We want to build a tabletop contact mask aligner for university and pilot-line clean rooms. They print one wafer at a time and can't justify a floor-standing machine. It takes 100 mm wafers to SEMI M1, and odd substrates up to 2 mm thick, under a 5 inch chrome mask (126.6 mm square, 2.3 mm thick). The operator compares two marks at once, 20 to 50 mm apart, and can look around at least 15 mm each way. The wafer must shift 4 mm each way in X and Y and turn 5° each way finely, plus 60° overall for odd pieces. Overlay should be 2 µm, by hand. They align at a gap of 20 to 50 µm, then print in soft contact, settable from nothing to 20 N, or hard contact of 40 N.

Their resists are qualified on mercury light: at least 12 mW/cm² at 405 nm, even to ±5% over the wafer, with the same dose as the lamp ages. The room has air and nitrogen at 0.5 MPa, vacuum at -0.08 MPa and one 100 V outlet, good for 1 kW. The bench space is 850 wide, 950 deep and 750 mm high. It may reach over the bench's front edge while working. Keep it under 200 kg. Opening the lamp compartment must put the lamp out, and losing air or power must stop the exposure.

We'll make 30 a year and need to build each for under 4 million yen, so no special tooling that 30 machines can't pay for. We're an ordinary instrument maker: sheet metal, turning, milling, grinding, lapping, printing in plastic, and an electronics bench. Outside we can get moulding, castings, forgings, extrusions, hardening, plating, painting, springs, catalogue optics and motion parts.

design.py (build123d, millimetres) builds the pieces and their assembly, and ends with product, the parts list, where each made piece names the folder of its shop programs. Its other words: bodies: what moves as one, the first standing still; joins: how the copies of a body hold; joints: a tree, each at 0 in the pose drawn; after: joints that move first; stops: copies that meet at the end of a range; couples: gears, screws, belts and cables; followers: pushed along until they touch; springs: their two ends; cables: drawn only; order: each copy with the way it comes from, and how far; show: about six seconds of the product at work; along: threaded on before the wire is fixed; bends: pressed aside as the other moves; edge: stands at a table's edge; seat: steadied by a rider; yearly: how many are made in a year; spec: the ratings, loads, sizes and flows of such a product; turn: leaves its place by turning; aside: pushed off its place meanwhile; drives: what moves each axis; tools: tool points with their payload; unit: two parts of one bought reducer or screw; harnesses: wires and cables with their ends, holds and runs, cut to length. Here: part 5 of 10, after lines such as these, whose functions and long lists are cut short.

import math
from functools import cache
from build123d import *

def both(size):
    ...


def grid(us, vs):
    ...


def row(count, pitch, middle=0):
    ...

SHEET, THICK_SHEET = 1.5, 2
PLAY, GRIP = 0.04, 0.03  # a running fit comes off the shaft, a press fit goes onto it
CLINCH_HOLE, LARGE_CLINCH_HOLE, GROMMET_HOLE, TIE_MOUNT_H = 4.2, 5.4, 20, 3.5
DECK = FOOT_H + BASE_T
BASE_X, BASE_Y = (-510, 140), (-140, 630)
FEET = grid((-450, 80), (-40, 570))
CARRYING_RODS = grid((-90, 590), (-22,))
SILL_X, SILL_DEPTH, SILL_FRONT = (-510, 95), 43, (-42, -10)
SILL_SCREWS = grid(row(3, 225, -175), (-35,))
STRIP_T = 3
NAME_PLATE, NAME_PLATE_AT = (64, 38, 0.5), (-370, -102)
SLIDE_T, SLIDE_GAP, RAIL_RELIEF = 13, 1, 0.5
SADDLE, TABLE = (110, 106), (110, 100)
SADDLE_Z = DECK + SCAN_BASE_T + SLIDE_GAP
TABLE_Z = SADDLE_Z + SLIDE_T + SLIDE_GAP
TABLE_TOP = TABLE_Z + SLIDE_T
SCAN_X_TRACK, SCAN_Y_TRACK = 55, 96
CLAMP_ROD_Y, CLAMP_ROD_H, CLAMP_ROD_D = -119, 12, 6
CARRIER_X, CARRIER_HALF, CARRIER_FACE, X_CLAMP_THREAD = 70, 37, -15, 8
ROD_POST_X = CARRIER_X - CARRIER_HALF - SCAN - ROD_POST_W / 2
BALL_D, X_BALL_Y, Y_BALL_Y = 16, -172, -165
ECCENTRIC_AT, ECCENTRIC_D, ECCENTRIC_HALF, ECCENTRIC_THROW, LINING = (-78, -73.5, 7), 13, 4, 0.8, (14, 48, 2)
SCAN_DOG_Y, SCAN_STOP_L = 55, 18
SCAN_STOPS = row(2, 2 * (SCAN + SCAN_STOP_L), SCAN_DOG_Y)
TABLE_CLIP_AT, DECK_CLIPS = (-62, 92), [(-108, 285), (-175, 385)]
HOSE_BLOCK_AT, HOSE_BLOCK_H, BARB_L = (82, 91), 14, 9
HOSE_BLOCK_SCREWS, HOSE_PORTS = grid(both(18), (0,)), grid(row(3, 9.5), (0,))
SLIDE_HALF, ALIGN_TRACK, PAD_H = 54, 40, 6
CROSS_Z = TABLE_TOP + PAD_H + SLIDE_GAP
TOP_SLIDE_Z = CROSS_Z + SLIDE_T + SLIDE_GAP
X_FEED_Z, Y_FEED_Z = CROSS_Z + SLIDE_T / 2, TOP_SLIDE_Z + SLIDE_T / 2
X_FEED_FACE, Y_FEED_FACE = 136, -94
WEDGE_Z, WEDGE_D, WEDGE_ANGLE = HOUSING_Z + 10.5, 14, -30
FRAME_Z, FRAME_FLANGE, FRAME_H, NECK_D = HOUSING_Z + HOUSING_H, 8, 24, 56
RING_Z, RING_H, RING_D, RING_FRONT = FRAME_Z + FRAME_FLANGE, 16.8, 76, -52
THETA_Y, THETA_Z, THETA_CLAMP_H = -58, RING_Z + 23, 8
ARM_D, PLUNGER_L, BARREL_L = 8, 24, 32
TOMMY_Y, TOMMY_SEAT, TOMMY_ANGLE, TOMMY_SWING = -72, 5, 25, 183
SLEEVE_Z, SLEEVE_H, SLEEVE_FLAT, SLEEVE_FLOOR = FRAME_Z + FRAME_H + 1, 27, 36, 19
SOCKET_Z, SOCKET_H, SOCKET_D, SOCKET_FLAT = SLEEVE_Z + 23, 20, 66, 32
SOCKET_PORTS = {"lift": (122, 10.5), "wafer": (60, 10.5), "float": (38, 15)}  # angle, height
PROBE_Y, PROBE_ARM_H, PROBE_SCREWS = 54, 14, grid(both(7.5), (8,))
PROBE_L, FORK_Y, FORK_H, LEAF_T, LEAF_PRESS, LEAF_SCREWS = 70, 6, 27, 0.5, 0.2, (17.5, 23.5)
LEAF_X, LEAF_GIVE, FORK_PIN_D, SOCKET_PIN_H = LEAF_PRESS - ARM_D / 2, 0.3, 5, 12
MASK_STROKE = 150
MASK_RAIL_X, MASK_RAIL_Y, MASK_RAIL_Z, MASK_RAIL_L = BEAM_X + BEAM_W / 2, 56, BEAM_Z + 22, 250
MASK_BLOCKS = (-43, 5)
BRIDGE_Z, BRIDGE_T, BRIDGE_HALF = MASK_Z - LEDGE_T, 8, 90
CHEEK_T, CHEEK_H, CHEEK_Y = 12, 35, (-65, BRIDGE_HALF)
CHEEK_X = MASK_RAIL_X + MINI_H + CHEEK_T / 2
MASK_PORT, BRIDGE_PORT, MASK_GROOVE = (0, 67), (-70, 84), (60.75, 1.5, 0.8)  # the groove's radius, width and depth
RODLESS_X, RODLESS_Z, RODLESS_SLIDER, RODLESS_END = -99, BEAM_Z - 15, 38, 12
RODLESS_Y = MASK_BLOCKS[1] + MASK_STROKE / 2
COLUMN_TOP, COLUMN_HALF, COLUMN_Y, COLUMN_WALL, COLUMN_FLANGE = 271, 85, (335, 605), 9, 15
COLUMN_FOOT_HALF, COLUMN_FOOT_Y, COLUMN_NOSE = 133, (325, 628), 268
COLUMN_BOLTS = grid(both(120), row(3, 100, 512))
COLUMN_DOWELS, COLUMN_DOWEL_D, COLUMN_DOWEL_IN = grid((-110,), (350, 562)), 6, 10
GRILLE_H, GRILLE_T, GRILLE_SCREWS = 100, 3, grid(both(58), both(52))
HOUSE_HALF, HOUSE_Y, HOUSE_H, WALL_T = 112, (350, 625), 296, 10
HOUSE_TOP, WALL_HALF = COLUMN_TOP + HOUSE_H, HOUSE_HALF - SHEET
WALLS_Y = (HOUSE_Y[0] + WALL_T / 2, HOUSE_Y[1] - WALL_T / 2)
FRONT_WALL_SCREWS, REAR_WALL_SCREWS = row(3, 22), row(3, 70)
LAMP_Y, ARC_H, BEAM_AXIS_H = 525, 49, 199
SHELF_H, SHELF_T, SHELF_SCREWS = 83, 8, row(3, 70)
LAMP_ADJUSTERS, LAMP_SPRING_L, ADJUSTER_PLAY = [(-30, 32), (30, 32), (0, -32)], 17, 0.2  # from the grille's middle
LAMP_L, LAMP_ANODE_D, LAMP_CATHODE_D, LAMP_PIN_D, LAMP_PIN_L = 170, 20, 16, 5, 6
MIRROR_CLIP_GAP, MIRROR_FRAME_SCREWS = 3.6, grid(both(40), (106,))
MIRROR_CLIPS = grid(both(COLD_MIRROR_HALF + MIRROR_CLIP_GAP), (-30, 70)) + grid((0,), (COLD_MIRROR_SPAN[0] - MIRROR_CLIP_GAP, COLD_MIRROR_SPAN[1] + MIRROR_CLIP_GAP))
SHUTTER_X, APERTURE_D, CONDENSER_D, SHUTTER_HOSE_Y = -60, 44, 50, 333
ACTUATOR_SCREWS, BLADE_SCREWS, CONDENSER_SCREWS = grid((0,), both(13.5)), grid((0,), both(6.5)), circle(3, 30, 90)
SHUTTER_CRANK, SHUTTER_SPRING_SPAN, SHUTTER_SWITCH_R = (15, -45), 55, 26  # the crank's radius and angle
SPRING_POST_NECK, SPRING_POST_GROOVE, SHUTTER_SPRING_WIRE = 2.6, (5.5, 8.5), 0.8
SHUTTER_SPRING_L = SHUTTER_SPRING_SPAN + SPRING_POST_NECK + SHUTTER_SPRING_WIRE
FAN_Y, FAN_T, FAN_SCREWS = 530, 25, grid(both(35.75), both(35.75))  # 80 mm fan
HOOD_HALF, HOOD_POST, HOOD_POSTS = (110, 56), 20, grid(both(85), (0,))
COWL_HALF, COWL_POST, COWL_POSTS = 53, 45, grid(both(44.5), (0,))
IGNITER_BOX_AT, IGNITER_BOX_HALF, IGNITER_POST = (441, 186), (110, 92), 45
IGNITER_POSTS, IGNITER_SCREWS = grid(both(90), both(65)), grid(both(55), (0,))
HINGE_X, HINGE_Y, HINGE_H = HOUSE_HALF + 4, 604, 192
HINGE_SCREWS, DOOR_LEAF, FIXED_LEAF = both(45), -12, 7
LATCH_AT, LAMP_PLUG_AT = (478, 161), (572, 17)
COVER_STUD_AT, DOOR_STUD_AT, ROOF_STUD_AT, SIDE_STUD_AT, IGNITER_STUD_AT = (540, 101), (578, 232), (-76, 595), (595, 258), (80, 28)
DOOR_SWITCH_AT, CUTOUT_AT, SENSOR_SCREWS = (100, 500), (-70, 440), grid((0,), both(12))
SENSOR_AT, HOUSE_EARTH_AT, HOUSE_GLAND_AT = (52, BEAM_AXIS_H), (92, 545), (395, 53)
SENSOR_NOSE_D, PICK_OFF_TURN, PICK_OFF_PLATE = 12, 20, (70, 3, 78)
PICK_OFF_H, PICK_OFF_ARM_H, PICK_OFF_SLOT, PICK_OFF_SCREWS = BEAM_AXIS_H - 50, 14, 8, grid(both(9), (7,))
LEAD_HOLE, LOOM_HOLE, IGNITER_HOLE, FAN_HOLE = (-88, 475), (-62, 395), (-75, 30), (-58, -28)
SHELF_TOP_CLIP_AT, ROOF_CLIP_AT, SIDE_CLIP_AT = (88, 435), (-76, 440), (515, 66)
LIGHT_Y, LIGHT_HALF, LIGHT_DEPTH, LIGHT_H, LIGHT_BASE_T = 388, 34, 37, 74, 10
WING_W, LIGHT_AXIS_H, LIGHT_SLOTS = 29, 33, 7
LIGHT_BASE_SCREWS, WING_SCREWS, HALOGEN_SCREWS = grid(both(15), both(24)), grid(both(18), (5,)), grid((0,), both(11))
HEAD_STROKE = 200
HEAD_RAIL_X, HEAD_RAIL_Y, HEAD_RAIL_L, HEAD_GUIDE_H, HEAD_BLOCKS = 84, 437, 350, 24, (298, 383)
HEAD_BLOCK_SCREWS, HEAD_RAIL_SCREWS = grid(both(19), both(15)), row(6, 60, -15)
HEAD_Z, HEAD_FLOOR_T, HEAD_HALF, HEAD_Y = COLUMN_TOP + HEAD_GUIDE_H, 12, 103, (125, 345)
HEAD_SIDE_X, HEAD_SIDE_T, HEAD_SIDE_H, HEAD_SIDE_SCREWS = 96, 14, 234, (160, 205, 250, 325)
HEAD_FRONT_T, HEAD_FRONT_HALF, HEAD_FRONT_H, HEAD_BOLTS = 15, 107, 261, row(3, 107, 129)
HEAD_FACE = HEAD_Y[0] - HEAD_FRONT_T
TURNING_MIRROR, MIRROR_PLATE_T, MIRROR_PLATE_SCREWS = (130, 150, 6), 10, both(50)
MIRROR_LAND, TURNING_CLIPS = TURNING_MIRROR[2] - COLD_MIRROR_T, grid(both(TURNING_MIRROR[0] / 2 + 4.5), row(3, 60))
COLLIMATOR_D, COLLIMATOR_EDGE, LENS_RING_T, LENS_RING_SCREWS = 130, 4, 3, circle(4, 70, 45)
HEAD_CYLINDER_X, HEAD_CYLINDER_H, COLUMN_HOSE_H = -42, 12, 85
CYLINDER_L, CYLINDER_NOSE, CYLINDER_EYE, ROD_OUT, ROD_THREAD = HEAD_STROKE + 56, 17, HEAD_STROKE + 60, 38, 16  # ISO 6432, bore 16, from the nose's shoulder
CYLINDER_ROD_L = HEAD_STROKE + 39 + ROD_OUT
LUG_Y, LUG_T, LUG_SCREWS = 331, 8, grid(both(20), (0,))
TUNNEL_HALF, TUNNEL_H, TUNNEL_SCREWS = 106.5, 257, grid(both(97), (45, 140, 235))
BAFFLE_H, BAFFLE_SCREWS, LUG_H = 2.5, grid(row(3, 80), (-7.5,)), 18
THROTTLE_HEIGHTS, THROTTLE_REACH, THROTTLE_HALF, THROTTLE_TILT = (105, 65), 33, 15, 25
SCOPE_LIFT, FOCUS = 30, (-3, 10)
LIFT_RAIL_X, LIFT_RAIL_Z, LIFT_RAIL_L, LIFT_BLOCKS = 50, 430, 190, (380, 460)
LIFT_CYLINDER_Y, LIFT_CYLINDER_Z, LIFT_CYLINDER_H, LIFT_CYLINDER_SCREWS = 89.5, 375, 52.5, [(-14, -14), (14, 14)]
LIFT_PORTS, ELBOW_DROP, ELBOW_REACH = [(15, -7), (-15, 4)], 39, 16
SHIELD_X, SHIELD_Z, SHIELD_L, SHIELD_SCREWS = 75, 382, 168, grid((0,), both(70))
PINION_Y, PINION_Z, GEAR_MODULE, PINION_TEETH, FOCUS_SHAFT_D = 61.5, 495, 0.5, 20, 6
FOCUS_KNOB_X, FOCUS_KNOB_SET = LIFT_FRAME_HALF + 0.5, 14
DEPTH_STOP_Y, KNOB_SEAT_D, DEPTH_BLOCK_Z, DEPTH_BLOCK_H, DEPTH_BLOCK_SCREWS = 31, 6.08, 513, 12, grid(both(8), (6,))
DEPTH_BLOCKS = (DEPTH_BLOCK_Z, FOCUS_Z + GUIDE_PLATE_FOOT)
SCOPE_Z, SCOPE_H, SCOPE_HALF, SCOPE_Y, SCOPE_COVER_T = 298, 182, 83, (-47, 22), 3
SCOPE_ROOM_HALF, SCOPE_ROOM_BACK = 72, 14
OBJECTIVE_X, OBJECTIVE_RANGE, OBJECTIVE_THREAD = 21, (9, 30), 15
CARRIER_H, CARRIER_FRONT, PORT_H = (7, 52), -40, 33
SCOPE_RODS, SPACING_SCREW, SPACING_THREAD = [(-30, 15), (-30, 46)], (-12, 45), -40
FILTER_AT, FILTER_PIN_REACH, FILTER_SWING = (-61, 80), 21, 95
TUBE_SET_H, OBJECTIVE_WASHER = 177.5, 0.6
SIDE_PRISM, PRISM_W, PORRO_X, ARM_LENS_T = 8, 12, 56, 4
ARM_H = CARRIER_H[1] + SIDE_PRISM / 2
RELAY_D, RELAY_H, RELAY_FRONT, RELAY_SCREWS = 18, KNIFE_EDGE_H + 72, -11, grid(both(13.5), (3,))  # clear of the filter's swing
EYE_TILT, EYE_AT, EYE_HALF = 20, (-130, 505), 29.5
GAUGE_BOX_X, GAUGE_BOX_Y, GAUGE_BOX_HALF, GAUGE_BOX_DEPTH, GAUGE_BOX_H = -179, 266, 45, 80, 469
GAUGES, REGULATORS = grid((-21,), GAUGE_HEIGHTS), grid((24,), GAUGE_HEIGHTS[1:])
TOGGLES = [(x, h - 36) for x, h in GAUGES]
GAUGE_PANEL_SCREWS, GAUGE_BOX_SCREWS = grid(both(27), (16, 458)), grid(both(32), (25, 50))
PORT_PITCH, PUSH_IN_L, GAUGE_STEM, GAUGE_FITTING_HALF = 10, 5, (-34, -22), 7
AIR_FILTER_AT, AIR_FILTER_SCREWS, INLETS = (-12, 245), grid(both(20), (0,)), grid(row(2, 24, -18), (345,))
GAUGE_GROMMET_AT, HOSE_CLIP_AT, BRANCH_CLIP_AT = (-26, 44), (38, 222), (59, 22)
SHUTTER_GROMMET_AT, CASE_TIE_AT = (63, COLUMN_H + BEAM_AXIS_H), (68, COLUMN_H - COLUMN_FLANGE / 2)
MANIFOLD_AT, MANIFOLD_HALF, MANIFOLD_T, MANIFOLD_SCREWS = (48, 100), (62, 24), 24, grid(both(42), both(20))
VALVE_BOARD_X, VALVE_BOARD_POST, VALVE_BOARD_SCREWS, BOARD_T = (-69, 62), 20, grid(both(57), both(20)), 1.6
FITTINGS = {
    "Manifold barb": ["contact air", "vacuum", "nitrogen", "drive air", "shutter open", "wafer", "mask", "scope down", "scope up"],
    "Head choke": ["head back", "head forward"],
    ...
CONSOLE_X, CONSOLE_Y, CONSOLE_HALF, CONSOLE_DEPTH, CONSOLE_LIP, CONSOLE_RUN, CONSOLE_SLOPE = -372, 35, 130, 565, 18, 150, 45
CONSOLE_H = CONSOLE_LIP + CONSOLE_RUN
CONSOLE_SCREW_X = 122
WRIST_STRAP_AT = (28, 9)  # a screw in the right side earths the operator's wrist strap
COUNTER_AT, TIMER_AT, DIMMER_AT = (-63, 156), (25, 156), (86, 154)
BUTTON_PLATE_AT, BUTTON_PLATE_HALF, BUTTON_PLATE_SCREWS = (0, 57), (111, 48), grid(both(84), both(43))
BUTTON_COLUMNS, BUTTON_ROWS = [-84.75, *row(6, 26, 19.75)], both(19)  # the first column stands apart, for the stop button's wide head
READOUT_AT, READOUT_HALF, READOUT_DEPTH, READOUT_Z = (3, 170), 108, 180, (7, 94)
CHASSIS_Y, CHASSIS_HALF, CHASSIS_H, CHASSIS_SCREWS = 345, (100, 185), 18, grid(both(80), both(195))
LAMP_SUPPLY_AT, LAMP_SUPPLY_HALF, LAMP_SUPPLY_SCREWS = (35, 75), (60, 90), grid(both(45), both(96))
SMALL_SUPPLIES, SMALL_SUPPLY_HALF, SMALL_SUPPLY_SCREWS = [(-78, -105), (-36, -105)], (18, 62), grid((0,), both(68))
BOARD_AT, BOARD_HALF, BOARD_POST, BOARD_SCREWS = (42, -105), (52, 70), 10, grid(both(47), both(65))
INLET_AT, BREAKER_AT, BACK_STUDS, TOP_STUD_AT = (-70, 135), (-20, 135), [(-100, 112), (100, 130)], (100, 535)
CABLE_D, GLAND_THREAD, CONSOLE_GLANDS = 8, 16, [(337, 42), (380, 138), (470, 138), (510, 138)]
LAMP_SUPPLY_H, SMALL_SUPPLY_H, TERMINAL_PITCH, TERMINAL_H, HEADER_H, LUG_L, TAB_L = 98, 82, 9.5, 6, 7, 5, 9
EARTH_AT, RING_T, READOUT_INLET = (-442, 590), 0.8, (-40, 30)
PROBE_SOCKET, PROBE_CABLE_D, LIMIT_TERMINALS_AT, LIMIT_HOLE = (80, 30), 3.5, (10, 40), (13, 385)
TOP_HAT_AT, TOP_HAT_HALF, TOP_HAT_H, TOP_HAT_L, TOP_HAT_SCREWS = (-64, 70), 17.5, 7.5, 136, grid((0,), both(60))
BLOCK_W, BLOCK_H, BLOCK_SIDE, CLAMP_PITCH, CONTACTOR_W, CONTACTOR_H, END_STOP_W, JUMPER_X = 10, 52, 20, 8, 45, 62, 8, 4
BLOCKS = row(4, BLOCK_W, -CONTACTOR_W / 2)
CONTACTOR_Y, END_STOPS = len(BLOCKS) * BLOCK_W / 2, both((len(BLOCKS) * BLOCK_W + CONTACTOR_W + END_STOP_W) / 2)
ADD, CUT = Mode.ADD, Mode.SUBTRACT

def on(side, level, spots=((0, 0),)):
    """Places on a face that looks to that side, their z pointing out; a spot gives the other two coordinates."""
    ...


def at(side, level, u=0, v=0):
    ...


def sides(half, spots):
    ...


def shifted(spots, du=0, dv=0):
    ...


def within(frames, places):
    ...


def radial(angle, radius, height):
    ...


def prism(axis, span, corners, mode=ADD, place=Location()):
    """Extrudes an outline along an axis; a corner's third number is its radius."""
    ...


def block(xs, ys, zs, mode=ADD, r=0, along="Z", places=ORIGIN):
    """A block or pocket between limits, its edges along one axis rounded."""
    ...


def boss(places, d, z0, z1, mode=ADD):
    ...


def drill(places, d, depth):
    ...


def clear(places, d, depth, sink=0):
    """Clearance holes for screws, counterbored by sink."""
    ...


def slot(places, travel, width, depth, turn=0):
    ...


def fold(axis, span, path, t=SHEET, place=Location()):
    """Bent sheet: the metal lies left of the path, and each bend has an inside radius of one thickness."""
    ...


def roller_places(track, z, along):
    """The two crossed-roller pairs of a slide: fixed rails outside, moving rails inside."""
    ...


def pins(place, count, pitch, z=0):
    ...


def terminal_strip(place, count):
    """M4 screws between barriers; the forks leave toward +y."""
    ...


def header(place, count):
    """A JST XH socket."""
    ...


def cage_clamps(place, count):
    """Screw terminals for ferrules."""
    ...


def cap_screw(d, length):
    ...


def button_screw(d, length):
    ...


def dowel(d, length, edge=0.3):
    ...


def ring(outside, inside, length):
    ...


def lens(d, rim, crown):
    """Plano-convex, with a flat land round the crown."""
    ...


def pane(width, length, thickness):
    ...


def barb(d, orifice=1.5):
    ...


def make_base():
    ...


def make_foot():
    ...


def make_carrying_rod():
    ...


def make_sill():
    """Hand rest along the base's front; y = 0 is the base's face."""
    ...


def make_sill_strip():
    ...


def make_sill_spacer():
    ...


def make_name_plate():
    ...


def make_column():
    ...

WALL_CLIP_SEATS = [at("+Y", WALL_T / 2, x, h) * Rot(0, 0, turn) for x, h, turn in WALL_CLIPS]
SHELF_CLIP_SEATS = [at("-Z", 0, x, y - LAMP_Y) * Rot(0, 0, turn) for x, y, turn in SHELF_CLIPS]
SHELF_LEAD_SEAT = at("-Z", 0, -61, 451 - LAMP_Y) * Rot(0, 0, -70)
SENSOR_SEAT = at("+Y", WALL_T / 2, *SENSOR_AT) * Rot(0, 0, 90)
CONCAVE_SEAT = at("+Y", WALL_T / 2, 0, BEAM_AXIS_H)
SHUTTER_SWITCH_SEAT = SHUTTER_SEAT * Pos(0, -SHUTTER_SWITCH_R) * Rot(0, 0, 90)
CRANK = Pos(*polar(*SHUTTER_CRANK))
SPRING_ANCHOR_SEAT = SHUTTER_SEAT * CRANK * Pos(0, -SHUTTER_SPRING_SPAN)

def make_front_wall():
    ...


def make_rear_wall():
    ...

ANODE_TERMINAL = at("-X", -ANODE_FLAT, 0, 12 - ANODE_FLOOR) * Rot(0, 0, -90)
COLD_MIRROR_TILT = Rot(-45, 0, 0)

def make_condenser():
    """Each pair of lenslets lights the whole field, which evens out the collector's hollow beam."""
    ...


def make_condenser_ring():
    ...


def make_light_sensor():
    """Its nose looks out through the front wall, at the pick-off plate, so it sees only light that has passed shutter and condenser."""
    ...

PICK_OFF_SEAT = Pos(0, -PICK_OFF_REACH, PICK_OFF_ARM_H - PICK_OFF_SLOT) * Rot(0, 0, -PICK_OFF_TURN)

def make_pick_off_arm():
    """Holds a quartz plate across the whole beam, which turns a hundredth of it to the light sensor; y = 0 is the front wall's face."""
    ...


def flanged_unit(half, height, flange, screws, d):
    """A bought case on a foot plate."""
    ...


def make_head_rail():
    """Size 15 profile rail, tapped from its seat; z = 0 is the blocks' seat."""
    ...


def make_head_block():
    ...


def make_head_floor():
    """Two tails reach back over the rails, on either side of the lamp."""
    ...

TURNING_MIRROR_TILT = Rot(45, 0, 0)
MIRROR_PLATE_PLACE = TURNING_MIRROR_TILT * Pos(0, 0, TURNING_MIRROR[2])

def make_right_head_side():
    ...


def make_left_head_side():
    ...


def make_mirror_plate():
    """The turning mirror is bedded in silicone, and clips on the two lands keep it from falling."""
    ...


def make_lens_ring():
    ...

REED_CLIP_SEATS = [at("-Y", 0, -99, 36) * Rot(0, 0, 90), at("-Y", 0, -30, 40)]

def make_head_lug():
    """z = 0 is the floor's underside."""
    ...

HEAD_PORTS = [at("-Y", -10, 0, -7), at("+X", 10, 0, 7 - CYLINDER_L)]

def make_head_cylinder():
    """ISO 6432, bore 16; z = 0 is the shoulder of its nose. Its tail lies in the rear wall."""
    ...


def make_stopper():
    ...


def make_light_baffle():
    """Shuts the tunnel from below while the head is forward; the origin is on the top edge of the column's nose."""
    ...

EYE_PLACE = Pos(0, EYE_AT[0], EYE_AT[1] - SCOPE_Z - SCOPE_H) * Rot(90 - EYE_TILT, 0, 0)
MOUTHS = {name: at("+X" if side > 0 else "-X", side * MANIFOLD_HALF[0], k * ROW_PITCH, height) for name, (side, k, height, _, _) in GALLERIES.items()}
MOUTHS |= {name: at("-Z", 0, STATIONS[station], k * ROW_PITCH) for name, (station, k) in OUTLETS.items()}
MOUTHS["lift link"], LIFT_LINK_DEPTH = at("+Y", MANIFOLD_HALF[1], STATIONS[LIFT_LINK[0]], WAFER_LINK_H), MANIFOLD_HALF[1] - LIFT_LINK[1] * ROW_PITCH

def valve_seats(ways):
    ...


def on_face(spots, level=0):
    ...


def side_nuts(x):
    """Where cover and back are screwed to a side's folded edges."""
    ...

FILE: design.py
def make_chassis():
    with BuildPart() as part:
        (x, y), under = CHASSIS_HALF, CHASSIS_H - THICK_SHEET
        fold("X", both(x), [(-y - 18, 0), (-y, 0), (-y, under), (y, under), (y, 0), (y + 18, 0)], THICK_SHEET)
        clear(on("+Z", THICK_SHEET, CHASSIS_SCREWS), 4, THICK_SHEET)
        drill(on("+Z", CHASSIS_H, shifted(LAMP_SUPPLY_SCREWS, *LAMP_SUPPLY_AT) + shifted(TOP_HAT_SCREWS, *TOP_HAT_AT)), LARGE_CLINCH_HOLE, THICK_SHEET)
        small = [spot for place in SMALL_SUPPLIES for spot in shifted(SMALL_SUPPLY_SCREWS, *place)]
        drill(on("+Z", CHASSIS_H, small + shifted(BOARD_SCREWS, *BOARD_AT)), CLINCH_HOLE, THICK_SHEET)
    return part.part


LAMP_MAINS, LAMP_OUTPUT = Pos(-25, 22, LAMP_SUPPLY_H) * Rot(0, 0, 90), Pos(-8, 70, LAMP_SUPPLY_H) * Rot(0, 0, -90)
SUPPLY_MAINS, SUPPLY_OUTPUT, SUPPLY_TRIM = Pos(0, 5, SMALL_SUPPLY_H), Pos(0, -22, SMALL_SUPPLY_H) * Rot(0, 0, -90), Pos(0, -44, SMALL_SUPPLY_H)
SUPPLY_TIE = Pos(0, 54, SMALL_SUPPLY_H)


def make_lamp_supply():
    """Its fan blows toward the slots in the console's back."""
    with BuildPart() as part:
        half, depth = LAMP_SUPPLY_HALF
        fan = at("+Y", depth, 0, LAMP_SUPPLY_H / 2)
        flanged_unit(LAMP_SUPPLY_HALF, LAMP_SUPPLY_H, (half, depth + 12), LAMP_SUPPLY_SCREWS, 4)
        drill([fan], 76, 3)
        boss([fan], 32, -3, 0)
        block(both(39), both(1.5), (-3, 0), places=[fan * Rot(0, 0, turn) for turn in row(6, 30)])
        slot(on("-Y", -depth, grid(row(9, 10), (LAMP_SUPPLY_H / 2,))), 60, 4, 3, 90)
        terminal_strip(LAMP_MAINS, 3)
        terminal_strip(LAMP_OUTPUT, 3)
    return part.part


def make_small_supply():
    with BuildPart() as part:
        half, depth = SMALL_SUPPLY_HALF
        flanged_unit(SMALL_SUPPLY_HALF, SMALL_SUPPLY_H, (half, depth + 11), SMALL_SUPPLY_SCREWS, 3)
        terminal_strip(SUPPLY_MAINS, 3)
        terminal_strip(SUPPLY_OUTPUT, 2)
        header(SUPPLY_TRIM, 3)
    return part.part


def make_top_hat_rail():
    with BuildPart() as part:
        web, lip = TOP_HAT_HALF - 4, TOP_HAT_H - 1
        fold("Y", both(TOP_HAT_L / 2), [(-TOP_HAT_HALF, lip), (-web, lip), (-web, 0), (web, 0), (web, lip), (TOP_HAT_HALF, lip)], 1)
        clear(on("+Z", 1, TOP_HAT_SCREWS), 4, 1)
    return part.part


def rail_case(half, width, height):
    """A case whose two hooks snap under the rail's lips."""
    edge, lip = TOP_HAT_HALF + 0.05, TOP_HAT_H - 1.05
    right = [(edge, TOP_HAT_H), (edge, lip), (edge - 0.65, lip), (edge, lip - 2.5), (edge + 1.5, lip - 2.5), (edge + 1.5, TOP_HAT_H), (half, TOP_HAT_H), (half, height - 2), (half - 2, height)]
    prism("Y", both(width / 2), right + [(-x, z) for x, z in right[::-1]])


BLOCK_IN, BLOCK_OUT = Pos(BLOCK_SIDE, 0, BLOCK_H), Pos(-BLOCK_SIDE, 0, BLOCK_H) * Rot(0, 0, 180)
CONTACTOR_IN, CONTACTOR_OUT, CONTACTOR_COIL = [Pos(x, 0, CONTACTOR_H) * Rot(0, 0, 90) for x in (*both(BLOCK_SIDE), 0)]


@cache
def terminal_block(fused):
    """Push-in clamps for live, neutral and earth. Live and neutral pass from block to block by jumpers, and earth by the rail."""
    with BuildPart() as part:
        rail_case(34, BLOCK_W, BLOCK_H)
        drill(pins(BLOCK_OUT, 3, CLAMP_PITCH), 4, 10)
        block(both(0.5), both(2), (-10, 0), CUT, places=on("+Z", BLOCK_H, grid(both(JUMPER_X), (0,))))
        if fused:
            block(both(12), both(4), (0, 9), r=2, along="Y", places=[BLOCK_IN * Pos(0, 0, -2)])
        else:
            drill(pins(BLOCK_IN, 3, CLAMP_PITCH), 4, 10)
    return part.part


def make_jumper():
    with BuildPart() as part:
        block(both(1.5), (BLOCKS[0] - 4, BLOCKS[-1] + 4), (0, 4))
        block(both(0.5 + GRIP), both(2), (-9, 0), places=on("+Z", 0, grid((0,), BLOCKS)))
    return part.part


def make_contactor():
    with BuildPart() as part:
        rail_case(29, CONTACTOR_W, CONTACTOR_H)
        drill([pin for place in (CONTACTOR_IN, CONTACTOR_OUT, CONTACTOR_COIL) for pin in pins(place, 2, CLAMP_PITCH)], 4, 10)
    return part.part


def make_end_stop():
    with BuildPart() as part:
        rail_case(23, END_STOP_W, 34)
    return part.part


def make_controller_board():
    with BuildPart() as part:
        block(both(BOARD_HALF[0]), both(BOARD_HALF[1]), (0, BOARD_T))
        drill(on("+Z", BOARD_T, BOARD_SCREWS), 3.2, BOARD_T)
    return part.part


LIMIT_TERMINALS = at("+Y", READOUT_DEPTH, *LIMIT_TERMINALS_AT)


def make_readout_case():
    """The origin is under the middle of its front, on the console."""
    with BuildPart() as part:
        block(both(READOUT_HALF), (10, READOUT_DEPTH), READOUT_Z, r=3, along="Y")
        boss([at("+Y", READOUT_DEPTH, *PROBE_SOCKET)], 10, 0, 3)
        cage_clamps(LIMIT_TERMINALS, 2)
        block(both(12.6), both(8.6), (-17.5, 0), CUT, r=2, places=[at("+Y", READOUT_DEPTH, *READOUT_INLET)])  # IEC 60320 C14
        block(both(1), both(2), (-17.5, -1), places=within([at("+Y", READOUT_DEPTH, *READOUT_INLET)], on("+Z", 0, [(-7, 2), (0, -2), (7, 2)])))
        boss(on("+Z", 0, grid(both(READOUT_HALF - 20), (28, READOUT_DEPTH - 20))), 18, 0, READOUT_Z[0])
    return part.part


def make_readout_bezel():
    with BuildPart() as part:
        block(both(READOUT_HALF), (0, 10), READOUT_Z, r=3, along="Y")
        chamfer(part.edges().group_by(Axis.Y)[0], 1.5)
        block(both(READOUT_HALF - 5), (0, 1.5), (READOUT_Z[0] + 4, READOUT_Z[1] - 15), CUT, r=2, along="Y")
        block(both(READOUT_HALF), (0, 0.8), (READOUT_Z[1] - 13, READOUT_Z[1] - 12), CUT)
    return part.part


def make_readout_keys():
    with BuildPart() as part:
        block(both(27), both(26), (0, 0.4), r=1)
        block(both(5.5), both(5), (0.4, 2.5), r=1.5, places=on("+Z", 0, grid(row(4, 13.5), row(4, 13))))
    return part.part


# Where the modules stand

SILL = Pos(0, BASE_Y[0], DECK)
SCAN_X_GUIDES, SCAN_Y_GUIDES = roller_places(SCAN_X_TRACK, SADDLE_Z - SLIDE_GAP, "X"), roller_places(SCAN_Y_TRACK, TABLE_Z - SLIDE_GAP, "Y")
ALIGN_X_GUIDES, ALIGN_Y_GUIDES = roller_places(ALIGN_TRACK, CROSS_Z - SLIDE_GAP, "X"), roller_places(ALIGN_TRACK, TOP_SLIDE_Z - SLIDE_GAP, "Y")
ROD_POST, CLAMP_CARRIER = Pos(ROD_POST_X, CLAMP_ROD_Y, DECK), Pos(CARRIER_X, CLAMP_ROD_Y, DECK + CLAMP_ROD_H)
X_CLAMP = CLAMP_CARRIER * at("-Y", -CLAMP_ROD_D / 2)
Y_CLAMP = at("-Y", ECCENTRIC_AT[1], ECCENTRIC_AT[0], SADDLE_Z + ECCENTRIC_AT[2])
X_BALL, Y_BALL = CLAMP_CARRIER * at("-Y", X_BALL_Y - CLAMP_ROD_Y), Y_CLAMP * Pos(0, 0, ECCENTRIC_AT[1] - Y_BALL_Y)
SCAN_STOP_PLACES, SCAN_DOG = on("+Z", SADDLE_Z, grid((-SADDLE[0],), SCAN_STOPS)), Pos(-TABLE[0], SCAN_DOG_Y, TABLE_Z)
HOSE_BLOCK = Pos(*HOSE_BLOCK_AT, TABLE_TOP)
TOP_BARBS, REAR_BARBS = within([HOSE_BLOCK], on("+Z", HOSE_BLOCK_H, HOSE_PORTS)), within([HOSE_BLOCK], on("+Y", 7, shifted(HOSE_PORTS, 0, 5)))
X_FEED, Y_FEED = at("+X", X_FEED_FACE, 0, X_FEED_Z), at("-Y", Y_FEED_FACE, 0, Y_FEED_Z)
WEDGE = radial(WEDGE_ANGLE, 0, WEDGE_Z)
THETA_LEFT, THETA_RIGHT = at("-X", 0, THETA_Y, THETA_Z), at("+X", 0, THETA_Y, THETA_Z)
THETA_CLAMP = at("-Y", -NECK_D / 2 + PLAY / 2, 0, RING_Z + THETA_CLAMP_H) * Rot(0, 0, 180 + TOMMY_ANGLE)
SOCKET_BARBS = [radial(angle, SOCKET_FLAT, SOCKET_Z + height) for angle, height in SOCKET_PORTS.values()]
PROBE = Pos(0, PROBE_Y, SOCKET_Z + PROBE_ARM_H - ARM_D / 2)
ARM_LEAF = Location(Plane((LEAF_X, SLEEVE_FLAT + FORK_Y, SLEEVE_Z), x_dir=(0, -1, 0), z_dir=(-1, 0, 0)))
PROBE_CLIPS = [Pos(*TABLE_CLIP_AT, TABLE_TOP) * Rot(0, 0, 45), Pos(*DECK_CLIPS[0], DECK), Pos(*DECK_CLIPS[1], DECK) * Rot(0, 0, 70)]
REED_CLIPS = within([Pos(0, HEAD_FACE, HEAD_Z)], REED_CLIP_SEATS)
MASK_RAILS = [at("+X", MASK_RAIL_X, MASK_RAIL_Y, MASK_RAIL_Z), at("-X", -MASK_RAIL_X, MASK_RAIL_Y, MASK_RAIL_Z)]
MASK_GUIDE_BLOCKS = within(MASK_RAILS, [Pos(0, y + MASK_STROKE - MASK_RAIL_Y) for y in MASK_BLOCKS])
BRIDGE, CHEEK_FACE = Pos(0, MASK_STROKE, BRIDGE_Z), CHEEK_X + CHEEK_T / 2
MASK_ELBOWS = [BRIDGE * Pos(*MASK_PORT, BRIDGE_T) * Rot(0, 0, 180), BRIDGE * Pos(*BRIDGE_PORT, BRIDGE_T) * Rot(0, 0, -30)]
MASK_BARB = BRIDGE * at("-Z", 0, *BRIDGE_PORT)
RODLESS, MASK_LINK = Pos(RODLESS_X, RODLESS_Y, RODLESS_Z), Pos(-CHEEK_X, MASK_BLOCKS[1] + MASK_STROKE, RODLESS_Z)
HOUSE, LAMP_AXIS = Pos(0, 0, COLUMN_TOP), Pos(0, LAMP_Y, COLUMN_TOP)
LAMP_FOOT, LAMP_TIP = LAMP_AXIS * Pos(0, 0, ARC_H - LAMP_L / 2), LAMP_AXIS * Pos(0, 0, ARC_H + LAMP_L / 2)
COLD_MIRROR = LAMP_AXIS * Pos(0, 0, BEAM_AXIS_H) * COLD_MIRROR_TILT
CONDENSER, SHUTTER = HOUSE * at("-Y", HOUSE_Y[0], 0, BEAM_AXIS_H), HOUSE * at("+Y", HOUSE_Y[0], SHUTTER_X, BEAM_AXIS_H)
GUARDS = on("+Z", COLUMN_TOP + SHELF_H + SHELF_T, [DOOR_SWITCH_AT, CUTOUT_AT])
FAN, IGNITER = Pos(0, FAN_Y, HOUSE_TOP), HOUSE * at("-X", -HOUSE_HALF, *IGNITER_BOX_AT)
FRONT_WALL = HOUSE * Pos(0, WALLS_Y[0])
CONCAVE_LENS = FRONT_WALL * CONCAVE_SEAT
SHUTTER_SWITCH, SPRING_ANCHOR = FRONT_WALL * SHUTTER_SWITCH_SEAT, FRONT_WALL * SPRING_ANCHOR_SEAT
SPRING_POSTS = [SHUTTER * CRANK * Pos(0, 0, WALL_T + 11), SPRING_ANCHOR * Pos(0, 0, BOARD_POST)]
SHUTTER_SPRING = SPRING_POSTS[0] * at("-Y", (SHUTTER_SPRING_L - SHUTTER_SPRING_SPAN) / 2, 0, SPRING_POST_GROOVE[0] + 1)
PICK_OFF = HOUSE * Pos(0, HOUSE_Y[0], PICK_OFF_H)
LIGHT_SENSOR, LOOM_CLIPS = FRONT_WALL * SENSOR_SEAT, within([FRONT_WALL], WALL_CLIP_SEATS[:2]) + within([LAMP_AXIS * Pos(0, 0, SHELF_H)], SHELF_CLIP_SEATS)
LAMP_CABLE_CLIPS = within(on("+Y", COLUMN_Y[1], grid(both(40), (DECK + 30,))) + sides(COLUMN_HALF, [(LAMP_PLUG_AT[0], DECK + 105)]), [Rot(0, 0, 90)])
EARTHS = [HOUSE * at("-Z", SHELF_H, *HOUSE_EARTH_AT) * Rot(0, 0, -65), Pos(*EARTH_AT, DECK) * Rot(0, 0, 180)]
ANODE, CATHODE = LAMP_FOOT * ANODE_TERMINAL, LAMP_TIP * Pos(0, 0, 10) * Rot(0, 0, 210)
ADJUSTER_SEATS = on("+Y", COLUMN_Y[1] - LAMP_SPRING_L, shifted(LAMP_ADJUSTERS, 0, DECK + GRILLE_H))
LEAD_CLIPS = [LAMP_AXIS * Pos(0, 0, SHELF_H) * SHELF_LEAD_SEAT, HOUSE * at("+Z", SHELF_H + SHELF_T, *SHELF_TOP_CLIP_AT)]
STUD_CLIPS, WALL_TOP_CLIP = [HOUSE * at("-Z", HOUSE_H - SHEET, *ROOF_CLIP_AT), HOUSE * at("+X", -WALL_HALF, *SIDE_CLIP_AT)], FRONT_WALL * WALL_CLIP_SEATS[3]
HINGE, LATCH = HOUSE * Pos(HINGE_X, HINGE_Y, HINGE_H), HOUSE * at("+X", HOUSE_HALF + SHEET, *LATCH_AT)
FIXED_LEAF_SEATS, DOOR_LEAF_SEATS = [within([HINGE], on("+X", x - HINGE_X, grid((y,), HINGE_SCREWS))) for x, y in ((HOUSE_HALF, FIXED_LEAF), (HOUSE_HALF + SHEET, DOOR_LEAF))]
LAMP_PLUG, LIGHT = HOUSE * at("+X", HOUSE_HALF, *LAMP_PLUG_AT), Pos(0, LIGHT_Y, HOUSE_TOP)
WINGS = [LIGHT * Rot(0, 0, turn) * Pos(LIGHT_HALF, 0) for turn in (0, 180)]
LIGHT_PORTS = within([LIGHT], [at("+X", LIGHT_HALF + WING_W, 0, LIGHT_AXIS_H), at("-X", -LIGHT_HALF - WING_W, 0, LIGHT_AXIS_H)])
HEAD, HEAD_DECK = Pos(0, HEAD_STROKE, HEAD_Z), HEAD_Z + HEAD_FLOOR_T
HEAD_GUIDE_BLOCKS = on("+Z", COLUMN_TOP, grid(both(HEAD_RAIL_X), HEAD_BLOCKS))
HEAD_CYLINDER = HOUSE * at("-Y", HOUSE_Y[0] + WALL_T, HEAD_CYLINDER_X, HEAD_CYLINDER_H)
HEAD_BARBS = within([HEAD_CYLINDER], HEAD_PORTS)
BEAM_TURN = Pos(0, HEAD_STROKE, COLUMN_TOP + BEAM_AXIS_H)
TURNING_CLIP_SEATS = within([BEAM_TURN * MIRROR_PLATE_PLACE], on("-Z", -MIRROR_LAND, TURNING_CLIPS))
THROTTLES = within(on("-X", -HEAD_FRONT_HALF, [(HEAD_FACE + 9, HEAD_Z + height) for height in THROTTLE_HEIGHTS]), [Rot(0, 0, -THROTTLE_TILT)])
GUIDE_CLIPS = [at(side, level, *spot) * Rot(0, 0, turn) for side, level, spot, turn in (
    ("+Z", HEAD_Z + TUNNEL_H, (-62, 277), 68), ("+X", TUNNEL_HALF, (137, 538), 13), ("+Z", HEAD_Z + TUNNEL_H, (75, 283), -72), ("+Z", HEAD_Z + TUNNEL_H, (-100, 168), 1))]
LIFT_RAILS, LIFT_GUIDE_BLOCKS = on("-Y", HEAD_FACE, grid(both(LIFT_RAIL_X), (LIFT_RAIL_Z,))), on("-Y", HEAD_FACE, grid(both(LIFT_RAIL_X), LIFT_BLOCKS))
LIFT_CYLINDER = Pos(0, LIFT_CYLINDER_Y, LIFT_CYLINDER_Z)
ELBOWS = within([LIFT_CYLINDER], on("-Z", 0, LIFT_PORTS))
SHIELDS = on("-Y", HEAD_FACE, grid(both(SHIELD_X), (SHIELD_Z,)))
FOCUS_KNOBS = [at("+X", FOCUS_KNOB_X, PINION_Y, PINION_Z), at("-X", -FOCUS_KNOB_X, PINION_Y, PINION_Z)]
DEPTH_BLOCK_PLACES = [Pos(0, DEPTH_STOP_Y, z) for z in DEPTH_BLOCKS]
DEPTH_STOP = Pos(0, DEPTH_STOP_Y, DEPTH_BLOCK_Z + DEPTH_BLOCK_H - FOCUS[0])
SCOPE, SCOPE_TOP = Pos(0, 0, SCOPE_Z), Pos(0, 0, SCOPE_Z + SCOPE_H)
RIGHT_CARRIER, LEFT_CARRIER = SCOPE * Pos(OBJECTIVE_X, 0), SCOPE * Pos(-OBJECTIVE_X, 0)
RIGHT_OBJECTIVE, LEFT_OBJECTIVE = within([RIGHT_CARRIER, LEFT_CARRIER], [Pos(0, 0, CARRIER_H[0] - OBJECTIVE_WASHER)])
PORROS, RELAY = [SCOPE * Rot(0, 0, turn) * Pos(PORRO_X, 0, ARM_H) for turn in (180, 0)], SCOPE * Pos(0, 0, RELAY_H)
RIGHT_PORT, LEFT_PORT = RIGHT_CARRIER * at("-Y", CARRIER_FRONT, 0, PORT_H), LEFT_CARRIER * at("-Y", CARRIER_FRONT, 0, PORT_H) * Rot(0, 0, 180)
RIGHT_SPACING, LEFT_SPACING = SCOPE * at("+X", SCOPE_HALF, *SPACING_SCREW), SCOPE * at("-X", -SCOPE_HALF, *SPACING_SCREW)
FILTER = SCOPE * at("-Y", SCOPE_ROOM_BACK, *FILTER_AT)
FILTER_KNOB = SCOPE * at("-Y", SCOPE_Y[0] - SCOPE_COVER_T - 0.2, *FILTER_AT)
EYES = within([SCOPE_TOP * EYE_PLACE], on("+Z", 0, grid(both(EYE_HALF), (0,))))
GAUGE_BOX = Pos(GAUGE_BOX_X, GAUGE_BOX_Y, DECK)
GAUGE_PLACES, REGULATOR_PLACES, TOGGLE_PLACES = [within([GAUGE_BOX], on("-Y", 0, spots)) for spots in (GAUGES, REGULATORS, TOGGLES)]
UNIONS = within([GAUGE_BOX], on("+Y", GAUGE_BOX_DEPTH, INLETS))
MANIFOLD, AIR_FILTER = GAUGE_BOX * at("-X", GAUGE_BOX_HALF - SHEET, *MANIFOLD_AT), GAUGE_BOX * at("+Y", GAUGE_BOX_DEPTH, *AIR_FILTER_AT)
(*CHUCK_VALVES, SHUTTER_VALVE), DRIVE_VALVES = [within([MANIFOLD], valve_seats(ways)) for ways in (3, 5)]
GAUGE_STEMS = within(GAUGE_PLACES, [at("-Z", GAUGE_STEM[0])])
GAUGE_Y = GAUGE_STEMS[0] * Pos(0, 0, GAUGE_FITTING_HALF)

HOSE_CLIP = GAUGE_BOX * at("+X", GAUGE_BOX_HALF, *HOSE_CLIP_AT) * Rot(0, 0, -90)
SMALL_LOOM_CLIPS = [FRONT_WALL * WALL_CLIP_SEATS[2], GAUGE_BOX * at("+X", GAUGE_BOX_HALF, *BRANCH_CLIP_AT) * Rot(0, 0, 180)]
CONSOLE = Pos(CONSOLE_X, CONSOLE_Y, DECK)
WRIST_STRAP = CONSOLE * at("+X", CONSOLE_HALF, *WRIST_STRAP_AT)
CHASSIS = CONSOLE * Pos(0, CHASSIS_Y, CHASSIS_H)
LAMP_SUPPLY, HALOGEN_SUPPLY, CONTROL_SUPPLY = [CHASSIS * Pos(*spot) for spot in (LAMP_SUPPLY_AT, *SMALL_SUPPLIES)]
TOP_HAT = CHASSIS * Pos(*TOP_HAT_AT)
*FUSE_TERMINALS, FEED_TERMINAL, CONTACTOR = [TOP_HAT * Pos(0, y) for y in (*BLOCKS, CONTACTOR_Y)]
GLANDS = [*within([CONSOLE], on("+X", CONSOLE_HALF, CONSOLE_GLANDS)), HOUSE * at("-X", -HOUSE_HALF, *HOUSE_GLAND_AT)]
INLET, BREAKER = within([CONSOLE], on("+Y", CONSOLE_DEPTH, [INLET_AT, BREAKER_AT]))
STUDS = [  # earth studs and their sheets
    ("Lamp cover-1", HOUSE * at("-X", WALL_HALF, *COVER_STUD_AT)),
    ("Lamp door-1", HOUSE * at("-X", HOUSE_HALF, *DOOR_STUD_AT) * Rot(0, 0, 180)),
    ("Console back-1", CONSOLE * at("-Y", CONSOLE_DEPTH - SHEET, *BACK_STUDS[0])),
    ("Lamp cover-1", HOUSE * at("-Z", HOUSE_H - SHEET, *ROOF_STUD_AT) * Rot(0, 0, 90)),
    ("Lamp side-1", HOUSE * at("+X", -WALL_HALF, *SIDE_STUD_AT) * Rot(0, 0, -90)),
    ("Lamp side-1", IGNITER * Pos(*IGNITER_STUD_AT) * Rot(0, 0, -90)),
    ("Igniter box-1", IGNITER * at("-Z", IGNITER_POST, *IGNITER_STUD_AT) * Rot(0, 0, 90)),
    ("Console back-1", CONSOLE * at("-Y", CONSOLE_DEPTH - SHEET, *BACK_STUDS[1]) * Rot(0, 0, 180)),
    ("Console cover-1", CONSOLE * at("-Z", CONSOLE_H - SHEET, *TOP_STUD_AT) * Rot(0, 0, 180)),
]
EARTH_STUDS, RING_SEATS = [place for _, place in STUDS], [*EARTHS, CATHODE, ANODE]
CASE_TIE = GAUGE_BOX * at("+X", GAUGE_BOX_HALF, *CASE_TIE_AT)
GROMMETS = [IGNITER * Pos(*IGNITER_HOLE), GAUGE_BOX * at("+Y", GAUGE_BOX_DEPTH, *GAUGE_GROMMET_AT),
            GAUGE_BOX * at("+X", GAUGE_BOX_HALF, *SHUTTER_GROMMET_AT), HOUSE * at("-X", -TUNNEL_HALF, SHUTTER_HOSE_Y, BEAM_AXIS_H)]
BUTTON_PLATE, COUNTER, TIMER, DIMMER = within([CONSOLE], on_face([BUTTON_PLATE_AT, COUNTER_AT, TIMER_AT, DIMMER_AT]))
MAIN_BUTTONS, SELECTORS, STEP_BUTTONS = [within([BUTTON_PLATE], on("+Z", SHEET, grid(columns, BUTTON_ROWS))) for columns in (BUTTON_COLUMNS[:1], BUTTON_COLUMNS[1:2], BUTTON_COLUMNS[2:])]
READOUT = CONSOLE * Pos(*READOUT_AT, CONSOLE_H)
TIE_MOUNTS = {  # the copy that each is stuck to, and its place
    "column": ("Column-1", at("-X", COLUMN_HALF - COLUMN_WALL, 480, 178)),
    "column top": ("Column-1", at("-X", COLUMN_HALF - COLUMN_WALL, 536, 215) * Rot(0, 0, -55)),
    "column front": ("Column-1", at("-Y", COLUMN_Y[0], -62, 170) * Rot(0, 0, 65)),
    "shutter open": ("Gauge case-1", GAUGE_BOX * at("-X", GAUGE_BOX_HALF - SHEET, 44, 310) * Rot(0, 0, 90)),
    "main air": ("Gauge case-1", GAUGE_BOX * at("+X", SHEET - GAUGE_BOX_HALF, 46, 300) * Rot(0, 0, 90)),
    "nitrogen": ("Gauge case-1", GAUGE_BOX * at("+X", SHEET - GAUGE_BOX_HALF, 50, 245) * Rot(0, 0, 105)),
    "vacuum": ("Gauge case-1", GAUGE_BOX * at("+X", SHEET - GAUGE_BOX_HALF, 38, 45) * Rot(0, 0, 60)),
    "contact air": ("Gauge case-1", GAUGE_BOX * at("-Y", GAUGE_BOX_DEPTH - SHEET, -18, 375)),
    "valve loom": ("Gauge case-1", GAUGE_BOX * at("+X", GAUGE_BOX_HALF, 15, 110) * Rot(0, 0, 90)),
    "earth": ("Lamp supply-1", LAMP_SUPPLY * at("-X", -LAMP_SUPPLY_HALF[0], 78, 62)),
    "mains": ("Lamp supply-1", LAMP_SUPPLY * Pos(-53, 55, LAMP_SUPPLY_H)),
    "coil": ("Lamp supply-1", LAMP_SUPPLY * Pos(-42, -55, LAMP_SUPPLY_H) * Rot(0, 0, 45)),
    "lamp loom": ("Lamp supply-1", LAMP_SUPPLY * Pos(32, -74, LAMP_SUPPLY_H) * Rot(0, 0, -45)),
    "halogen mains": ("Halogen supply-1", HALOGEN_SUPPLY * SUPPLY_TIE),
    "control mains": ("Control supply-1", CONTROL_SUPPLY * SUPPLY_TIE),
    "counter": ("Control supply-1", CONTROL_SUPPLY * at("-Y", -SMALL_SUPPLY_HALF[1], 4, 22) * Rot(0, 0, 90)),
    "low volts": ("Control supply-1", CONTROL_SUPPLY * at("+X", SMALL_SUPPLY_HALF[0], 20, 72)),
    "lower row": ("Base-1", CONSOLE * Pos(62, 130) * Rot(0, 0, 60)),
    "upper row": ("Right console side-1", CONSOLE * at("-X", CONSOLE_HALF - SHEET, 150, 75)),
    "readout": ("Console cover-1", CONSOLE * at("-Z", CONSOLE_H - SHEET, LIMIT_HOLE[0], LIMIT_HOLE[1] - 45)),
    "over the board": ("Console cover-1", CONSOLE * at("-Z", CONSOLE_H - SHEET, LIMIT_HOLE[0], LIMIT_HOLE[1] - 135)),
}


def over(frame, level, spots):
    return within([frame], on("+Z", level, spots))


def behind(places, thickness=SHEET):
    """The same places on the panel's back."""
    return within(places, [at("-Z", -thickness)])


CLINCH_NUTS = {  # the sheets that they are pressed into, and their places
    "Clinch nut": {
        "Gauge case-1": behind(within([GAUGE_BOX], on("-Y", SHEET, GAUGE_PANEL_SCREWS)) + over(AIR_FILTER, 0, AIR_FILTER_SCREWS) + [HOSE_CLIP, SMALL_LOOM_CLIPS[1]]),
        "Right console side-1": behind([*within([CONSOLE], side_nuts(CONSOLE_SCREW_X)), WRIST_STRAP]),
        "Left console side-1": behind(within([CONSOLE], side_nuts(-CONSOLE_SCREW_X))),
        "Console cover-1": behind(over(BUTTON_PLATE, 0, BUTTON_PLATE_SCREWS)),
        "Chassis-1": behind(within(over(CHASSIS, 0, SMALL_SUPPLIES), on("+Z", 0, SMALL_SUPPLY_SCREWS)) + over(CHASSIS, 0, shifted(BOARD_SCREWS, *BOARD_AT)), THICK_SHEET),
        "Tunnel side-1": behind(on("+Y", HOUSE_Y[0], shifted(TUNNEL_SCREWS[:3], 0, HEAD_Z))),
        "Tunnel-1": behind(on("+Y", HOUSE_Y[0], shifted(TUNNEL_SCREWS[3:], 0, HEAD_Z))),
        "Mirror frame-1": behind(over(COLD_MIRROR, 0, MIRROR_CLIPS), THICK_SHEET),
        "Lamp cover-1": behind(over(FAN, 0, FAN_SCREWS + HOOD_POSTS + COWL_POSTS) + over(LIGHT, 0, LIGHT_BASE_SCREWS) + FIXED_LEAF_SEATS),
        "Lamp side-1": behind(over(IGNITER, 0, IGNITER_POSTS + IGNITER_SCREWS)),
        "Lamp door-1": behind(DOOR_LEAF_SEATS),
    },
    "Large clinch nut": {
        "Chassis-1": behind(over(LAMP_SUPPLY, 0, LAMP_SUPPLY_SCREWS) + over(TOP_HAT, 0, TOP_HAT_SCREWS), THICK_SHEET),
        "Mirror frame-1": behind(on("+Y", HOUSE_Y[1] - WALL_T, shifted(MIRROR_FRAME_SCREWS, 0, COLUMN_TOP)), THICK_SHEET),
        "Stirrup-1": behind(ADJUSTER_SEATS, THICK_SHEET),
    },
}


def clinched(kind):
    return [(host, place) for host, places in CLINCH_NUTS[kind].items() for place in places]


def mouths(fitting):
    return [MANIFOLD * MOUTHS[name] for name in FITTINGS[fitting]]


def placed(piece, places):
    return [place * piece for place in places]


if __name__ == "__main__":
    assembly = Compound(children=[
        Pos(0, 0, DECK) * make_base(),  # Base-1
        *placed(make_foot(), on("+Z", 0, FEET)),  # Foot
        *placed(make_carrying_rod(), on("+X", BASE_X[1], shifted(CARRYING_RODS, 0, DECK))),  # Carrying rod
        *placed(make_sill_spacer(), within([SILL], on("-Y", 0, SILL_SCREWS))),  # Sill spacer
        SILL * make_sill(),  # Sill-1
        SILL * Pos(0, -SILL_DEPTH) * make_sill_strip(),  # Sill strip-1
        *placed(cap_screw(5, 60), within([SILL], on("-Y", -SILL_DEPTH - STRIP_T, SILL_SCREWS))),  # Sill screw
        Pos(*NAME_PLATE_AT, DECK) * make_name_plate(),  # Name plate-1
        Pos(0, LAMP_Y, DECK) * make_column(),  # Column-1
        *placed(dowel(COLUMN_DOWEL_D, 24), on("+Z", DECK - COLUMN_DOWEL_IN, COLUMN_DOWELS)),  # Column dowel
        HOUSE * Pos(0, COLUMN_NOSE) * make_light_baffle(),  # Light baffle-1
        *placed(button_screw(4, 8), within([HOUSE], on("-Y", COLUMN_NOSE - THICK_SHEET, BAFFLE_SCREWS))),  # Cover screw
        FRONT_WALL * make_front_wall(),  # Front wall-1
        HOUSE * Pos(0, WALLS_Y[1]) * make_rear_wall(),  # Rear wall-1
        *placed(cap_screw(5, 25), on("-Z", COLUMN_TOP - COLUMN_FLANGE, grid(REAR_WALL_SCREWS, WALLS_Y[1:]))),  # M5x25 screw
        *placed(cap_screw(5, 25), on("-Z", COLUMN_TOP - COLUMN_FLANGE, grid(FRONT_WALL_SCREWS, WALLS_Y[:1]))),  # M5x25 screw
        HEAD_CYLINDER * make_head_cylinder(),  # Head cylinder-1
        HEAD_CYLINDER * Pos(0, 0, ROD_OUT - CYLINDER_ROD_L) * dowel(6, CYLINDER_ROD_L),  # Head cylinder rod-1
        *placed(barb(5), HEAD_BARBS),  # Barb
        *placed(ring(16, 8.4, 1.6), on("+Z", DECK + COLUMN_FLANGE, COLUMN_BOLTS)),  # Frame washer
        *placed(cap_screw(8, 30), on("+Z", DECK + COLUMN_FLANGE + 1.6, COLUMN_BOLTS)),  # Frame bolt
        *placed(make_head_block(), HEAD_GUIDE_BLOCKS),  # Head guide block
        *placed(make_head_rail(), on("+Z", COLUMN_TOP, grid(both(HEAD_RAIL_X), (HEAD_RAIL_Y,)))),  # Head rail
        *placed(cap_screw(4, 16), within(HEAD_GUIDE_BLOCKS, on("+Z", 8, HEAD_BLOCK_SCREWS))),  # M4x16 screw
        HOUSE * at("-Y", LUG_Y + LUG_T / 2, -HEAD_CYLINDER_X, HEAD_CYLINDER_H) * make_stopper(),  # Stopper-1
        CONDENSER * Pos(0, 0, -3) * make_condenser(),  # Condenser-1
        CONDENSER * make_condenser_ring(),  # Condenser ring-1
        *placed(cap_screw(3, 8), over(CONDENSER, LENS_RING_T, CONDENSER_SCREWS)),  # Optics screw
        HEAD * make_head_floor(),  # Head floor-1
        Pos(0, LUG_Y, HEAD_Z) * make_head_lug(),  # Head lug-1
        *placed(cap_screw(4, 16), on("+Z", HEAD_DECK - 4, shifted(LUG_SCREWS, 0, LUG_Y))),  # M4x16 screw
        HEAD * Pos(0, 0, HEAD_FLOOR_T - COLLIMATOR_EDGE) * lens(COLLIMATOR_D, COLLIMATOR_EDGE, 8),  # Collimator-1
        HEAD * Pos(0, 0, HEAD_FLOOR_T) * make_lens_ring(),  # Lens ring-1
        *placed(cap_screw(3, 8), over(HEAD, HEAD_FLOOR_T + LENS_RING_T, LENS_RING_SCREWS)),  # Optics screw
        LIGHT_SENSOR * make_light_sensor(),  # Light sensor-1
        PICK_OFF * make_pick_off_arm(),  # Pick-off arm-1
        PICK_OFF * PICK_OFF_SEAT * pane(*PICK_OFF_PLATE),  # Pick-off plate-1
        *placed(cap_screw(3, 8), over(LIGHT_SENSOR, 2, SENSOR_SCREWS)),  # Optics screw
        Pos(HEAD_SIDE_X, HEAD_STROKE, HEAD_DECK) * make_right_head_side(),  # Right head side-1
        Pos(-HEAD_SIDE_X, HEAD_STROKE, HEAD_DECK) * make_left_head_side(),  # Left head side-1
        *placed(cap_screw(5, 16), on("-Z", HEAD_Z + 5.5, grid(both(HEAD_SIDE_X), HEAD_SIDE_SCREWS))),  # M5x16 screw
        BEAM_TURN * MIRROR_PLATE_PLACE * make_mirror_plate(),  # Mirror plate-1
        BEAM_TURN * TURNING_MIRROR_TILT * pane(*TURNING_MIRROR),  # Turning mirror-1
        *placed(cap_screw(4, 16), within([BEAM_TURN * MIRROR_PLATE_PLACE], sides(HEAD_HALF - 5, grid(MIRROR_PLATE_SCREWS, (MIRROR_PLATE_T / 2,))))),  # M4x16 screw
